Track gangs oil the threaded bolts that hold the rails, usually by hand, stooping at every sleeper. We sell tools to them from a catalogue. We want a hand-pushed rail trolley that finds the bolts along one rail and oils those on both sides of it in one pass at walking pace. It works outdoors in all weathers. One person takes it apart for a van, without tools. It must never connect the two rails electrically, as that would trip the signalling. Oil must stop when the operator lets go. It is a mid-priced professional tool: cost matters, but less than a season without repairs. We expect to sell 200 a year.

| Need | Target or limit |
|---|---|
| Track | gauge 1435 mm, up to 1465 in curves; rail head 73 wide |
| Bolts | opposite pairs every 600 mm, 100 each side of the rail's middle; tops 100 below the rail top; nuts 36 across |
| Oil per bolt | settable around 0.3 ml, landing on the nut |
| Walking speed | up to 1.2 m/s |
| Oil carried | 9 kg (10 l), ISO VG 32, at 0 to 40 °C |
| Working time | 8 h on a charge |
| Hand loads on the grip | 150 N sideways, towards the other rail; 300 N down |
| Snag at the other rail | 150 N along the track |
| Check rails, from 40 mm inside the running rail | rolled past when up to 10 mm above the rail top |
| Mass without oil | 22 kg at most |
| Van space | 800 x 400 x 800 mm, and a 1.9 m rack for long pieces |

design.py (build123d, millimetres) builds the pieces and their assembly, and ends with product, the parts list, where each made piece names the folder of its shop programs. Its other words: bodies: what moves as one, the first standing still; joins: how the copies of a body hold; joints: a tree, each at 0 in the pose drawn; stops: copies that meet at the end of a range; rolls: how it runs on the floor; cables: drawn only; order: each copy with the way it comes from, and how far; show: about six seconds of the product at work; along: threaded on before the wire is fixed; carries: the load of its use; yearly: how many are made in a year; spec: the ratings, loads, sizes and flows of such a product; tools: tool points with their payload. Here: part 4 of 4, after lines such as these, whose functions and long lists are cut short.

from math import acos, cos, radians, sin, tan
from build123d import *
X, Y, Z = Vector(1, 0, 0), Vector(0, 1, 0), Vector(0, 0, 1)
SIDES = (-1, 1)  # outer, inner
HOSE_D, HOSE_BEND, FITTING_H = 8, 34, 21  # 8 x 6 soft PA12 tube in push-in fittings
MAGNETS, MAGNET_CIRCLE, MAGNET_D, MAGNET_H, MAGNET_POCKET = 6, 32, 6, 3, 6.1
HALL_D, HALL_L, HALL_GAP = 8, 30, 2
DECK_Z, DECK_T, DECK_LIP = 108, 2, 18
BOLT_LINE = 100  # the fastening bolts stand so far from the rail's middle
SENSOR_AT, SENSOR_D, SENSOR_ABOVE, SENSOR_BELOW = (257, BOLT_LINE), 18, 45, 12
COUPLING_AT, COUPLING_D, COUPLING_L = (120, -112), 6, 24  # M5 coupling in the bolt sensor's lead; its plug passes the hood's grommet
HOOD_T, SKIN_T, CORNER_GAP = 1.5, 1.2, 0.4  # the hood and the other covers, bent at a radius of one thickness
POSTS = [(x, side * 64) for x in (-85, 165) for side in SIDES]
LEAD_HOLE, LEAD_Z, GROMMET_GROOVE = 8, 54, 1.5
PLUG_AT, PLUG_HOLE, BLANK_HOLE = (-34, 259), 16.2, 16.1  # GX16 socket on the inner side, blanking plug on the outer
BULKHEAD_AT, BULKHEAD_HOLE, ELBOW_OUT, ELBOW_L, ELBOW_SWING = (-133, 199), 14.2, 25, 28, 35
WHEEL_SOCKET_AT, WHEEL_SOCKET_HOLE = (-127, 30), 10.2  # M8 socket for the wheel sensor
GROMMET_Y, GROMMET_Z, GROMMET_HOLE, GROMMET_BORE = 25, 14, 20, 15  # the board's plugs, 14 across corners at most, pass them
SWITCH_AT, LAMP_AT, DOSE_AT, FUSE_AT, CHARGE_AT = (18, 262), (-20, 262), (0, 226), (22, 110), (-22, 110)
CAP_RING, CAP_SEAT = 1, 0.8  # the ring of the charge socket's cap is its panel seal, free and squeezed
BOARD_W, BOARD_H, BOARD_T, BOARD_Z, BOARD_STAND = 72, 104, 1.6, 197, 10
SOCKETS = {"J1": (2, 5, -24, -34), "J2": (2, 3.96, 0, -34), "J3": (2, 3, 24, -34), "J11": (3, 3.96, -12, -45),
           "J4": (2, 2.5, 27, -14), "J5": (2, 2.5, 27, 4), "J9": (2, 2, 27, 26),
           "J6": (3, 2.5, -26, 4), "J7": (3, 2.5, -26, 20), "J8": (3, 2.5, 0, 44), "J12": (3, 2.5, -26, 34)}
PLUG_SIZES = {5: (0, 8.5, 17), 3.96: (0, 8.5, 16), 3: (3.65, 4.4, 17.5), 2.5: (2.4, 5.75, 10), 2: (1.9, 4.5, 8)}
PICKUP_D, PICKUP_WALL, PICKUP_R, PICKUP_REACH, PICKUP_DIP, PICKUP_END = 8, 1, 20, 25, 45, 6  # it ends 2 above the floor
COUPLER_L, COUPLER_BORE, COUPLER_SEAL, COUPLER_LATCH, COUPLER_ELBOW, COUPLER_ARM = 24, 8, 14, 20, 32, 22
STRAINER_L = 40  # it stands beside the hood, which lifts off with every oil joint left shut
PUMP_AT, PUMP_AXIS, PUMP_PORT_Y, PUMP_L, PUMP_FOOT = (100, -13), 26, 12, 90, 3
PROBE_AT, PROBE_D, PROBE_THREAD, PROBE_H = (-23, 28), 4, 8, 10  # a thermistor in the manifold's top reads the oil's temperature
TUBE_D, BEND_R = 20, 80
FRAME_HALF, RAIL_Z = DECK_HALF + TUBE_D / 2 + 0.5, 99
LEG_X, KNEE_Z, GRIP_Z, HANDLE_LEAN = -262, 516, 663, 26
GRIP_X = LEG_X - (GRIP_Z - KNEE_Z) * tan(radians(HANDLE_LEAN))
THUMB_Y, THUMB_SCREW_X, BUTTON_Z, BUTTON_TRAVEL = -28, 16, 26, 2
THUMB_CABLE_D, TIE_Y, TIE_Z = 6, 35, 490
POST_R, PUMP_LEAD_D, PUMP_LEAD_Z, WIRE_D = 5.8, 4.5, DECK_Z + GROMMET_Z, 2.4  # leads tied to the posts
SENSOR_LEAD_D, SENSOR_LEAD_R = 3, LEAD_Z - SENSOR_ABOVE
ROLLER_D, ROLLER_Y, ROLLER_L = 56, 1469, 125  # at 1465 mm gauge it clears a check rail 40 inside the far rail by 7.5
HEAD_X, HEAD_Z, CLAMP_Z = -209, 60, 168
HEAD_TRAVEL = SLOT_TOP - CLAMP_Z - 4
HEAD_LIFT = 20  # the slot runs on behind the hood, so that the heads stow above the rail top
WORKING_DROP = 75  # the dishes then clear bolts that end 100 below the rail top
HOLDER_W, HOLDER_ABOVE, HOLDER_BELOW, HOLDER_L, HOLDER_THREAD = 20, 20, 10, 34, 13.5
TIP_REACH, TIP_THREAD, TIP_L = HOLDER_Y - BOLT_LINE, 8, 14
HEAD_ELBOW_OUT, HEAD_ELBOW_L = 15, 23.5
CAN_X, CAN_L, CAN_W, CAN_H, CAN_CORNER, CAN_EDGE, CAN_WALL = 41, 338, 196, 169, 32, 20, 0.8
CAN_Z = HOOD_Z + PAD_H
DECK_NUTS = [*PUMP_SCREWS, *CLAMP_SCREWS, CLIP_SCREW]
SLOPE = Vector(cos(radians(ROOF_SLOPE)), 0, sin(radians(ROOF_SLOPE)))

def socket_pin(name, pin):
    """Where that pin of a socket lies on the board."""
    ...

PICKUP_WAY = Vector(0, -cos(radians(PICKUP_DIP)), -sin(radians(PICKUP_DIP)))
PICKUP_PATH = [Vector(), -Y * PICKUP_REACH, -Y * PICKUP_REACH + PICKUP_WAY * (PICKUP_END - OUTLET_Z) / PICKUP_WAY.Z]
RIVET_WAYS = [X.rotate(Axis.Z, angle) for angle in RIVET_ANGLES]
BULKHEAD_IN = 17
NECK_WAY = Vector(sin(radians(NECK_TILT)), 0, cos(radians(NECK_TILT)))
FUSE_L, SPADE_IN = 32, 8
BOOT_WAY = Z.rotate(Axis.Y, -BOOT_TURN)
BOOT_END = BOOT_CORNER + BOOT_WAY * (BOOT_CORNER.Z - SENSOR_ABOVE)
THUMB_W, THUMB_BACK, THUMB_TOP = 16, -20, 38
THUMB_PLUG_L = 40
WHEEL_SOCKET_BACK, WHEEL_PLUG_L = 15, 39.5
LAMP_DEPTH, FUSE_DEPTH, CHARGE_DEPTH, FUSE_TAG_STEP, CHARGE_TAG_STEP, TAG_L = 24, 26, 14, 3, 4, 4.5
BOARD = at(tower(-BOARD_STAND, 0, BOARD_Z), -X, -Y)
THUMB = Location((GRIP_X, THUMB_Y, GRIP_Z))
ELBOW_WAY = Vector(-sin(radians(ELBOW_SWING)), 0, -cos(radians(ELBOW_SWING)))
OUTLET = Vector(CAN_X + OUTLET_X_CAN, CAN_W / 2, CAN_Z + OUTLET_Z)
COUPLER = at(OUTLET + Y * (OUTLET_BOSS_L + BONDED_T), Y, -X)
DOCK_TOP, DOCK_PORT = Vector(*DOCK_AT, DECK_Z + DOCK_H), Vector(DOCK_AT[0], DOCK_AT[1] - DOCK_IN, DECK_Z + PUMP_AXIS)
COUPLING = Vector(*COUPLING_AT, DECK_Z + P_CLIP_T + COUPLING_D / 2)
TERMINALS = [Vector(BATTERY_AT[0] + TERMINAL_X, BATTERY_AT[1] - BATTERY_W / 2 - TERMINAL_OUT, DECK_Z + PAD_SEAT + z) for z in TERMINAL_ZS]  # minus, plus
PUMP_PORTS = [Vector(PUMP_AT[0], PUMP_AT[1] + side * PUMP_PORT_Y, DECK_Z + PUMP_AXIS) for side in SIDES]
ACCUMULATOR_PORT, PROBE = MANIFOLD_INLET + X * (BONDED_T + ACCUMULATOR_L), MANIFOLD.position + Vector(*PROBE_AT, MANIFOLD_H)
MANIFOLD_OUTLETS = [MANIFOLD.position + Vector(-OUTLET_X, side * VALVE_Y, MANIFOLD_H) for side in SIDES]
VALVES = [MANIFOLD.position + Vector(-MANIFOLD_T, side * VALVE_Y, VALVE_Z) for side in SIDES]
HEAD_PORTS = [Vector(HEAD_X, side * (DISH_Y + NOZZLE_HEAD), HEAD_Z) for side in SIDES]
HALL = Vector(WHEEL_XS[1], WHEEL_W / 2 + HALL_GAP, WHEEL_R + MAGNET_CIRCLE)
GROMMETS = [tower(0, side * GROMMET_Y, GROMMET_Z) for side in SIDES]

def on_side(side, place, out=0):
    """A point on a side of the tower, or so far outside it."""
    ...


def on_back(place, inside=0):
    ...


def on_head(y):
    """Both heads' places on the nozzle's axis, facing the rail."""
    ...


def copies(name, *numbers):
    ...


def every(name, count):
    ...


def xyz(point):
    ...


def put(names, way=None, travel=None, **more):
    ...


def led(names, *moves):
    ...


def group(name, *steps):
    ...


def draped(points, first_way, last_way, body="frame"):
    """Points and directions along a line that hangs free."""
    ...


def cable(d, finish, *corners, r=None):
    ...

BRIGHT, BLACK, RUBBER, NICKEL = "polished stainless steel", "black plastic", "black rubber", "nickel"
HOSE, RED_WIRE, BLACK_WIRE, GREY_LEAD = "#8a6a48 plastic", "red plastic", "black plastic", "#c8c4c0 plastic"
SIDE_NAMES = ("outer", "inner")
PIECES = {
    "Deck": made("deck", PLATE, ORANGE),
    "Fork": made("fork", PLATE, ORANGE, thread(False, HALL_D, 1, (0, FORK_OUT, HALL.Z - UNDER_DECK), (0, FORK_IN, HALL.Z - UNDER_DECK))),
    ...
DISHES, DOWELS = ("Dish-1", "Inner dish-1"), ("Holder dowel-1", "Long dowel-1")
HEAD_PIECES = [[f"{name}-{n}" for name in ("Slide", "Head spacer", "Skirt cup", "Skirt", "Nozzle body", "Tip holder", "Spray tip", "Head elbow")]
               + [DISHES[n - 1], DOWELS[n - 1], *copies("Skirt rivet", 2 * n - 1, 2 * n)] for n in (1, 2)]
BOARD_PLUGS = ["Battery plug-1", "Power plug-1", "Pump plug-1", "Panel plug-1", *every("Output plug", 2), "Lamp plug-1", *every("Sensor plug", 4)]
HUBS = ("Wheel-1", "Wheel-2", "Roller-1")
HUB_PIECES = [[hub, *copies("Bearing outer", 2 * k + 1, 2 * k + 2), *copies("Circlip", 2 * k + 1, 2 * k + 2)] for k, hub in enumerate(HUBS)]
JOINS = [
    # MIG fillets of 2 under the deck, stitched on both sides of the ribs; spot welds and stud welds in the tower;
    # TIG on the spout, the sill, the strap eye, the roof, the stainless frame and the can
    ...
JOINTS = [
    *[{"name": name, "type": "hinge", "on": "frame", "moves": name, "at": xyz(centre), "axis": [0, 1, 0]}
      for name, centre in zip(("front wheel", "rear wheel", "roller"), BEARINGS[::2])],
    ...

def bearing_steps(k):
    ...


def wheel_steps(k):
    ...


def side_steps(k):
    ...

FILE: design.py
def head_steps(k):
    n, inward, name = k + 1, -Y * SIDES[k], SIDE_NAMES[k]
    rivet_ways = [(on_head(0)[k] * Pos(way)).position - on_head(0)[k].position for way in RIVET_WAYS]
    return [group(f"{name} skirt", put(f"Skirt-{n}"), put(f"Skirt cup-{n}", inward, 80),
                  *[put(f"Skirt rivet-{2 * k + r}", way, 15) for r, way in enumerate(rivet_ways, 1)]),
            group(f"{name} holder", put(f"Tip holder-{n}"), put(DOWELS[k], -inward, 30)),
            put(f"Nozzle body-{n}"), *[put(piece, inward, 80) for piece in (DISHES[k], f"Head spacer-{n}", f"@{name} skirt")],
            led(f"Slide-{n}", inward * 90), put(f"@{name} holder", inward, 80), put(f"Spray tip-{n}", -Z, 60), put(f"Head elbow-{n}", -inward, 30)]


# Deck and tower get their pressed-in fasteners bare, and are coated with the threads masked before anything is screwed on.
# Every screw and nut without a locking ring gets medium thread locker, except the two clamp knobs and the screws of hood, back and roof;
# gallery plug, nozzle bodies and spray tips get thread sealant. The tower's foot is bedded all round on oil-proof, non-setting sealant.
# The three axle nuts are tightened to 15 N m, and no more: they clamp thin stainless spacers.
# The can is pickled and leak tested after welding. The bolt sensor's plug is passed through the hood's grommet and mated before the hood
# is lowered. The back is wired and soldered on the bench; the battery's plug goes on last, through the open roof.
ORDER = [
    put("Deck-1"), put([*every("Fork", 2), "Hanger-1"], -Z, 40), put(every("Rib", 2), -Z, 90), put(every("Cross rib", 2), -Z, 90),
    put("Socket-1", -Y, 170), put("Frame rib-1", -Z, 40), put(every("Frame gusset", 2), -Z, 40), put("Drain spout-1", -Z, 40),
    put(every("Frame boss", 4), -Z, 40), put(every("Deck nut", len(DECK_NUTS)), -Z, 30), put(every("Post stud", 4), -Z, 30),

    group("front wheel", *wheel_steps(0)), group("rear wheel", *wheel_steps(1), put(every("Magnet", MAGNETS), Y, 20)),
    put("@front wheel", -Z, 80), put("@rear wheel", -Z, 80), put(every("Axle", 2), -Y, 140),
    put(every("Axle washer", 2), Y, 30), put(every("Axle nut", 2), Y, 30), put("Wheel sensor-1", Y, 30), put("Wheel sensor nut-1", Y, 40),

    group("outer side", *side_steps(0)), group("inner side", *side_steps(1)),
    group("manifold", put("Manifold-1"), put("Gallery plug-1", Y, 20), put([*copies("Fitting", 5, 6), "Oil probe-1"], Z, 20),
          put(every("Solenoid valve", 2), -X, 20), put(every("Valve screw", 4), -X, 60)),
    group("board", put("Controller board-1"), put(BOARD_PLUGS, -X, 20)),
    group("tower", put("Tower front-1"), put(every("Buffer stud", 2), X, 20), put(copies("Lid nut", 7, 8), -X, 20), put(every("Board standoff", 4), X, 20),
          put("@outer side", -Y, 40), put("Tower sill-1", Y, 40), put("@inner side", Y, 40), put("Strap eye-1", X, 20),
          put(every("Loom grommet", 2), X, 20), put("Blanking plug-1", -Y, 20),
          led("Thumb socket-1", -Y * 20, Z * 120), put("Thumb socket nut-1", Y, 20), put("Wheel socket-1", Y, 20), led("Wheel socket nut-1", -Y * 25, -X * 50),
          *[step for n, side in zip((1, 2), SIDES) for step in (
              put(copies("Bulkhead", n) + copies("Elbow", n), Y * side, 30), led(f"Bulkhead nut-{n}", -Y * side * 25, -X * 50))],
          put("@manifold", -X, 190), put(every("Manifold screw", 2), X, 30), put("Accumulator seal-1", X, 20), put("Accumulator-1", X, 30), put("Fitting-4", X, 20),
          put("@board", -X, 160), put(every("Board screw", 4), -X, 160)),
    put("@tower", Z, 30), put(every("Foot screw", 6), -Z, 110), put("Wheel plug-1", Y, 20),

    *[step for k, side in enumerate(SIDES) for step in (
        put(f"Guide block-{k + 1}", Y * side, 30), put(copies("Guide screw", 2 * k + 1, 2 * k + 2), Y * side, 30),
        group(f"{SIDE_NAMES[k]} head", *head_steps(k)), put(f"@{SIDE_NAMES[k]} head", Y * side, 110),
        put(f"Clamp washer-{k + 1}", Y * side, 30), put(f"Clamp knob-{k + 1}", Y * side, 30))],

    group("tube frame", put("Handle-1"), put("Hoop-1", X, 30), put(every("Frame tab", 4), -Z, 20)),
    led("@tube frame", -Z * 5, X * 600), put(every("Frame screw", 4), -Z, 30),
    put(["Thumb switch-1", "Thumb button-1"], Z, 30), put("Thumb clamp-1", -Z, 30), put(every("Thumb screw", 2), -Z, 30),
    put("Thumb plug-1", Y, 20), put(["White tie-1", "Black tie-1"], in_place="tied"),

    group("dock", put("Dock-1"), put("Fitting-1", -Y, 20)), put("@dock", Z, 30), put(every("Dock screw", 2), -Z, 30),
    put("Strainer-1", Z, 30), put("Strainer elbow-1", Z, 20), put(every("Buffer", 2), X, 20),
    group("pump", put("Pump-1"), put(copies("Fitting", 2, 3), -X, 20)), put("@pump", Z, 80), put(every("Pump screw", 4), Z, 80),
    put("Battery pad-1", Z, 80), put("Battery-1", Z, 80), put("Battery clamp-1", Z, 90), put(every("Battery screw", 2), Z, 90), put(every("Post", 4), Z, 90),
    put("Battery fuse-1", -X, 20), put([*every("Lead tie", 2), *every("Wire tie", 2)], in_place="tied"),
    group("coupling", put("Coupling socket-1"), put("Coupling clip-1", -X, 30)), put("@coupling", Z, 30), put("Clip screw-1", Z, 30),
    group("bolt sensor", put(["Bolt sensor-1", "Bolt sensor cap-1", "Bolt sensor boot-1"]), put("Bolt sensor nut-1", -Z, 30)),
    put("@bolt sensor", Z, 30), put("Bolt sensor nut-2", -Z, 30),
    group("hood", put("Hood-1"), put("Lead grommet-1", X, 20)),
    put("Coupling plug-1", X, 20), led("@hood", Z * 62, X * 35, Z * 60), put(every("Can pad", 4), Z, 20), put(every("Pad screw", 4), Z, 30),

    group("back", put("Tower back-1"), put(every("Back gasket", 2), X, 20), put(["Main switch-1", "Main rocker-1"], -X, 30),
          put(["Lamp-1", "Fuse holder-1"], -X, 40), put(["Charge socket-1", "Charge cap-1"], -X, 40), put(["Lamp nut-1", "Fuse nut-1", "Charge nut-1"], X, 40),
          group("pot", put(["Dose pot-1", "Dose shaft-1"]), put("Dose seal-1", -X, 30)),
          put("@pot", X, 30), put("Dose nut-1", -X, 30), put("Dose knob-1", -X, 20), put("Knob screw-1", -Z, 15)),
    put("@back", -X, 50), put(every("Back screw", 4), -X, 30),
    group("roof", put("Front lid-1"), put("Rear lid-1", -SLOPE, 20), put("Lid gasket-1", -Z, 40)), put("@roof", Z, 60),
    put(copies("Lid screw", 1, 2, 3), -Y, 20), put(copies("Lid screw", 4, 5, 6), Y, 20), put(copies("Lid screw", 7, 8), X, 20), put(copies("Back screw", 5, 6), -X, 20),

    group("roller", *bearing_steps(2)),
    group("outrigger", put("Outer rod-1"), put("Stub axle-1", Y, 50), put("Spring pin-1", -X, 30), put("@roller", Y, 130),
          put("Short spacer-1", Y, 60), put("Axle washer-3", Y, 60), put("Axle nut-3", Y, 60), put("Sleeve-1", -Y, 70), put("Inner rod-1", -Y, 70),
          put(every("Sleeve bolt", 2), X, 60), put(every("Sleeve washer", 2), -X, 30), put(every("Sleeve nut", 2), -X, 30)),
    put("@outrigger", Y, 270), put("Lock pin-1", X, 45),

    group("outlet", put("Outlet boss-1"), put("Pickup tube-1", -Y, 20)),
    group("can", put(["Can-1", "Vent seal-1", "Can handle-1"]), led("@outlet", Y * PICKUP_REACH, -PICKUP_WAY * 60), put(every("Can foot", 4), -Z, 20),
          put("Can cap-1", NECK_WAY, 30), put("Bonded seal-1", Y, 20), put("Outlet valve-1", Y, 20)),
    group("outlet plug", put("Outlet plug-1"), put("Outlet seal-1", -Y, 20)),
    put("@can", Z, 320), put("Strap-1", in_place="tied"), put("@outlet plug", Y, 20),
]


def socket_at(name, pin=None):
    """Where a lead enters a plug on the board, or a single wire one of its pins."""
    pins, pitch, u, v = SOCKETS[name]
    return (BOARD * Pos(*(socket_pin(name, pin) if pin else (u, v)), BOARD_T + PLUG_SIZES[pitch][-1])).position


def before(point, way, distance):
    """A point and the corner that lies so far from it."""
    return [Vector(point) + way * distance, point]


def tag(place, depth, offset):
    """The tip of a terminal behind the tower's back, with its corner."""
    return before(on_back(place, depth) + offset, X, 14)


def head_hose(side, name, port):
    """Its loop is long enough for the head's whole travel."""
    mouth = on_side(side, BULKHEAD_AT, ELBOW_OUT) + ELBOW_WAY * ELBOW_L
    sag = [(x, side * y, z) for x, y, z in ((-339, 89, 228), (-370, 91, 146), (-378, 98, 72), (-340, 119, 34), (-280, 150, 44))]
    loop = draped([mouth, *sag, port + Vector(-HEAD_ELBOW_L, side * HEAD_ELBOW_OUT, 0)], ELBOW_WAY, X)
    return {"d": HOSE_D, "finish": HOSE, "through": loop[:1] + [[f"{name} head", *mark[1:]] for mark in loop[1:]]}


FUSE_TAGS, LAMP_TAGS, SWITCH_TAGS = ([tag(place, depth, Z * end * step) for end in SIDES] for place, depth, step in (
    (FUSE_AT, FUSE_DEPTH + TAG_L, FUSE_TAG_STEP), (LAMP_AT, LAMP_DEPTH, 2.5), (SWITCH_AT, 22, 3.5)))
CHARGE_MINUS, CHARGE_PLUS = (tag(CHARGE_AT, CHARGE_DEPTH + TAG_L - CAP_SEAT, Y * y) for y in (-CHARGE_TAG_STEP, 0))
SENSOR_TOP = Vector(*SENSOR_AT, DECK_Z) + BOOT_END
TIED = (TUBE_D + THUMB_CABLE_D) / 2 + 0.2
PUMP_LEAD_Y, WIRE_Y = (y - POST_R - d / 2 - 0.2 for (x, y), d in zip(POSTS, (PUMP_LEAD_D, WIRE_D)))
PUMP_LEAD_X = PUMP_AT[0] + PUMP_L + 22
PLUS_PIN, MINUS_PIN = 1, 2
PANEL_MINUS, PANEL_SWITCHED, PANEL_PLUS = (socket_at("J11", pin) for pin in (1, 2, 3))


def through_wall(grommet_at, dy, dz, inside):
    return [grommet_at + Vector(x, dy, dz) for x in (28, -inside)]


def from_battery(start, dy, dz, inside):
    """A battery wire runs past its tie on the post and through the inner grommet."""
    return [start, start - X * 10, (-70, WIRE_Y, start.Z), (-102, WIRE_Y, start.Z), *through_wall(GROMMETS[1], dy, dz, inside)]


# Oil: can, pickup tube, quick coupling, strainer, dock, pump, accumulator, manifold, solenoid valve, bulkhead, nozzle body, tip.
# The oil is ISO VG 32 from 0 to 40 C, and VG 10 in frost. The pump runs steadily while the button is held, and its bypass keeps the
# accumulator at 4 bar; two bolts a second take 0.1 l/min. Through valve, 0.6 m of tube, drillings and drip-stop, a tip gives
# 18 ml/s of VG 32 at 0 C, 25 at 10, 29 at 20 and 32 at 40. The knob sets 0.2 to 0.4 ml, and the controller times it by the oil probe:
# 8 to 14 ms at 40 C, 13 to 24 ms at 0 C. Below 0 C it takes the table of VG 10, which gives 26 ml/s at -15 C.
# The jet is solid, at 9 to 16 m/s. At 1.2 m/s the longest shot is 29 long: it stays on a nut of 36.
# The sensor sees a bolt 466 ahead of the heads; the controller counts that off at 26 a wheel pulse, and times the rest between two pulses.
# 12.8 V rail: battery, 10 A fuse on its plus spade, keyed plug J1, keyed plug J11 to the back's 5 A fuse and main switch, and back to the board;
# 0.8 A on average and 4.1 A at most, with the pump starting and both valves open, on 1 mm2 wire. The charge socket lies behind both fuses,
# and its sleeve goes to J11. The battery's lead is crimped at both ends; its plug passes the grommet, and pulling it makes everything dead.
# All solder tags are sleeved. Load rail: from J11 through the thumb button on J2, so that letting go stops the pump and shuts both valves.
# Pump, 0.7 A, 3.2 A at its start: J3, driver Q1. Outer and inner valve, 0.4 A each: J4 and J5, drivers Q2 and Q3. Lamp, 15 mA: J9, driver Q4.
# 5 V rail: regulator U1, 50 mA, for the controller U2, the bolt sensor on J6, the wheel sensor on J7, the dose knob on J8 and the oil probe on J12.
# Leads of 2.5 mm and more are sheathed cables of two or three cores. With the roof off and J8, J9 and J11 pulled, the back comes right away.
# With the can and the four pad screws off, the hood lifts on the loop in the bolt sensor's lead, and is free once that coupling is parted.
CABLES = [
    cable(HOSE_D, HOSE, *before((COUPLER * Pos(COUPLER_ARM, 0, COUPLER_ELBOW)).position, -X, 24)[::-1],
          *before(DOCK_TOP + Vector(HEAD_ELBOW_L, 0, STRAINER_L + HEAD_ELBOW_OUT), X, 24), r=80),
    cable(HOSE_D, HOSE, DOCK_PORT - Y * FITTING_H, (DOCK_PORT.X, PUMP_PORTS[1].Y, DOCK_PORT.Z), PUMP_PORTS[1] - X * FITTING_H, r=50),
    cable(HOSE_D, HOSE, *before(PUMP_PORTS[0] - X * FITTING_H, -X, 30)[::-1], *before(ACCUMULATOR_PORT + X * FITTING_H, X, 30), r=80),
    *[cable(HOSE_D, HOSE, *before(outlet + Z * FITTING_H, Z, 19)[::-1], *before(on_side(side, BULKHEAD_AT, -BULKHEAD_IN), -Y * side, HOSE_BEND + 3), r=HOSE_BEND)
      for side, outlet in zip(SIDES, MANIFOLD_OUTLETS)],
    *[head_hose(*head) for head in zip(SIDES, SIDE_NAMES, HEAD_PORTS)],
    {"d": THUMB_CABLE_D, "finish": RUBBER, "through": draped([
        THUMB.position + Vector(12.5, THUMB_W / 2, -9), THUMB.position + Vector(9, 30, -14), (GRIP_X, TIE_Y, GRIP_Z - TIED), (GRIP_X + 8, 82, GRIP_Z - TIED),
        (-296, 135, 634), (-268, 157, 598), (-250, FRAME_HALF, 550), (LEG_X + TIED, FRAME_HALF, TIE_Z), (-229, FRAME_HALF, 452), (-203, 152, 404), (-193, 128, 373),
        on_side(1, PLUG_AT, THUMB_PLUG_L - SKIN_T)], Y, -Y)},
    cable(WIRE_D, RED_WIRE, *from_battery(TERMINALS[1] - X * FUSE_L, 0, 3.5, 100), (-258, 25, 195), *before(socket_at("J1", PLUS_PIN), -X, 30)),
    cable(WIRE_D, BLACK_WIRE, *from_battery(TERMINALS[0], 3.5, -2, 104), (-262, 29, 195), *before(socket_at("J1", MINUS_PIN), -X, 30)),
    cable(WIRE_D, RED_WIRE, *before(PANEL_PLUS, -X, 12)[::-1], (-250, 19, 225), *FUSE_TAGS[0]),
    cable(WIRE_D, RED_WIRE, *FUSE_TAGS[1][::-1], (-262, 16, 255), (-262, 16, 345), *SWITCH_TAGS[0]),
    cable(WIRE_D, RED_WIRE, SWITCH_TAGS[1][1], SWITCH_TAGS[1][1] + X * 50, (-215, 15, 300), *before(PANEL_SWITCHED, -X, 14)),
    cable(WIRE_D, BLACK_WIRE, *CHARGE_MINUS[::-1], (-232, 0, 226), (-204, 0, 256), *before(PANEL_MINUS, -X, 9)),
    cable(WIRE_D, RED_WIRE, *CHARGE_PLUS[::-1], (-268, -2, 224), *FUSE_TAGS[1]),
    cable(PUMP_LEAD_D, BLACK_WIRE, *[(x, PUMP_AT[1] - 10, DECK_Z + PUMP_AXIS) for x in (PUMP_AT[0] + PUMP_L, PUMP_LEAD_X)],
          (PUMP_LEAD_X, PUMP_LEAD_Y, PUMP_LEAD_Z), (-104, PUMP_LEAD_Y, PUMP_LEAD_Z),
          *through_wall(GROMMETS[0], 0, 0, 96), (-254, -30, 215), (-206, -24, 245), *before(socket_at("J3"), -X, 20)),
    cable(3, BLACK_WIRE, *before(VALVES[0] + Vector(-32, 0, 11.5), Z, 20)[::-1], (-226, -39, 215), (-226, -39, 291), *before(socket_at("J4"), -X, 20)),
    cable(3, BLACK_WIRE, *before(VALVES[1] + Vector(-20, 0, 11.5), Z, 20)[::-1], (-214, -47, 205), (-214, -47, 309), *before(socket_at("J5"), -X, 16)),

    cable(SENSOR_LEAD_D, GREY_LEAD, SENSOR_TOP, SENSOR_TOP + BOOT_WAY * (DECK_Z + LEAD_Z - SENSOR_TOP.Z + 0.01) / BOOT_WAY.Z,
          (222, SENSOR_AT[1], DECK_Z + LEAD_Z), (222, -132, 162), (70, -132, 140), (70, -88, 140), (190, -88, 124),
          *before(COUPLING + X * COUPLING_L, X, 46), r=SENSOR_LEAD_R),
    cable(SENSOR_LEAD_D, BLACK_WIRE, COUPLING - X * COUPLING_L, (-116, COUPLING.Y, COUPLING.Z), (-116, -10, COUPLING.Z), (-116, GROMMET_Y - 3.5, PUMP_LEAD_Z - 2),
          through_wall(GROMMETS[1], -3.5, -2, 91)[1], (-249, 20, 150), (-249, 38, 190), (-226, 38, 309), *before(socket_at("J6"), -X, 20)),
    cable(3.5, BLACK_WIRE, *before(HALL + Y * HALL_L, Y, 36)[::-1], *before(on_side(1, WHEEL_SOCKET_AT, WHEEL_PLUG_L), Y, 18)),
    cable(3, BLACK_WIRE, *before(on_side(1, WHEEL_SOCKET_AT, -WHEEL_SOCKET_BACK), -Y, 16)[::-1], (-250, 46, 200), (-240, 46, 325), *before(socket_at("J7"), -X, 20)),
    cable(2.5, BLACK_WIRE, *before(PROBE + Z * PROBE_H, Z, 16)[::-1], (-200, 34, 230), (-200, 34, 320), *before(socket_at("J12"), -X, 16)),
    cable(3, BLACK_WIRE, *before(on_back(DOSE_AT, SKIN_T + 3) - Z * 17.5, -Z, 14)[::-1], (-280, 0, 302), *before(socket_at("J8"), -X, 40)),
    *[cable(1.5, finish, *tip[::-1], *before(socket_at("J9", pin), -X, 30)) for tip, pin, finish in zip(LAMP_TAGS, (PLUS_PIN, MINUS_PIN), (RED_WIRE, BLACK_WIRE))],
    *[cable(2, RED_WIRE, *before(on_side(1, PLUG_AT, -SKIN_T - 12) + X * side * 3.8, -Y, 12)[::-1], (-203 + side * 3.8, 8, 345),
            *before(socket_at("J2", pin), -X, 17 - side * 3.8)) for pin, side in enumerate(SIDES, 1)],
]

product = {
    "name": "Walk-along rail oiling trolley",
    "yearly": 200,
    "pieces": PIECES,
    "bodies": {"frame": [],
               "front wheel": HUB_PIECES[0], "rear wheel": HUB_PIECES[1] + every("Magnet", MAGNETS), "roller": HUB_PIECES[2],
               "outer head": HEAD_PIECES[0], "inner head": HEAD_PIECES[1], "outer clamp": ["Clamp knob-1"], "inner clamp": ["Clamp knob-2"],
               "button": ["Thumb button-1"], "rocker": ["Main rocker-1"], "dose": ["Dose shaft-1", "Dose knob-1", "Knob screw-1"],
               "can handle": ["Can handle-1"], "can cap": ["Can cap-1"]},
    "joins": JOINS,
    "joints": JOINTS,
    "stops": [*[stop for n, name in zip((1, 2), SIDE_NAMES) for stop in (
        {"joint": f"{name} head", "at": -HEAD_LIFT, "between": [f"Slide-{n}", f"Guide block-{n}"]},
        {"joint": f"{name} head", "at": HEAD_TRAVEL, "between": [f"Slide-{n}", f"Clamp knob-{n}"]})],
        {"joint": "button", "at": BUTTON_TRAVEL, "between": ["Thumb button-1", "Thumb switch-1"]},
        *[{"joint": "can handle", "at": angle, "between": ["Can handle-1", "Can-1"]} for angle in (0, 180)]],
    "rolls": {"along": [1, 0, 0], "wheels": [[name, hub] for name, hub in zip(("front wheel", "rear wheel"), HUBS)]},  # the roller runs higher, on the rail top
    "cables": CABLES,
    "order": ORDER,
    "show": [{"move": {"outer clamp": 180, "inner clamp": 180}, "seconds": 0.4},
             {"move": {"outer head": WORKING_DROP, "inner head": WORKING_DROP}, "seconds": 1},
             {"move": {"outer clamp": 0, "inner clamp": 0, "rocker": 20, "dose": 60}, "seconds": 0.5},
             {"move": {"button": BUTTON_TRAVEL}, "seconds": 0.3},
             {"move": {"roll": 900, "roller": 900 / radians(ROLLER_D / 2)}, "seconds": 2.5, "steady": True},
             {"move": {"button": 0, "outer clamp": 180, "inner clamp": 180}, "seconds": 0.4},
             {"move": {"outer head": -HEAD_LIFT, "inner head": -HEAD_LIFT}, "seconds": 1},
             {"move": {"outer clamp": 0, "inner clamp": 0}, "seconds": 0.3}],
    "tools": [{"on": "Can-1", "at": [CAN_X, 0, CAN_Z + CAN_H / 2], "payload_kg": 9}],
    "carries": [{"on": ["Can-1"], "newtons": 90}],  # 10 l of oil
    "spec": {"grams": 17500,
             "volts": 12.8, "run_hours": 8, "use": "outdoor",
             "loads": [{"on": "Handle-1", "newtons": 150, "way": [0, 1, 0], "at": [round(GRIP_X), 0, GRIP_Z]},  # a hand's full force, against the outrigger
                       {"on": "Handle-1", "newtons": 300, "way": [0, 0, -1], "at": [round(GRIP_X), 0, GRIP_Z]}],  # the operator leans on the grip
             "flows": [{"of": "oil", "bar": 4, "in": xyz(OUTLET + PICKUP_PATH[-1] - PICKUP_WAY * 5), "out": [HEAD_X, side * BOLT_LINE, HEAD_Z - HOLDER_BELOW - TIP_L / 2]}
                       for side in SIDES]},
}
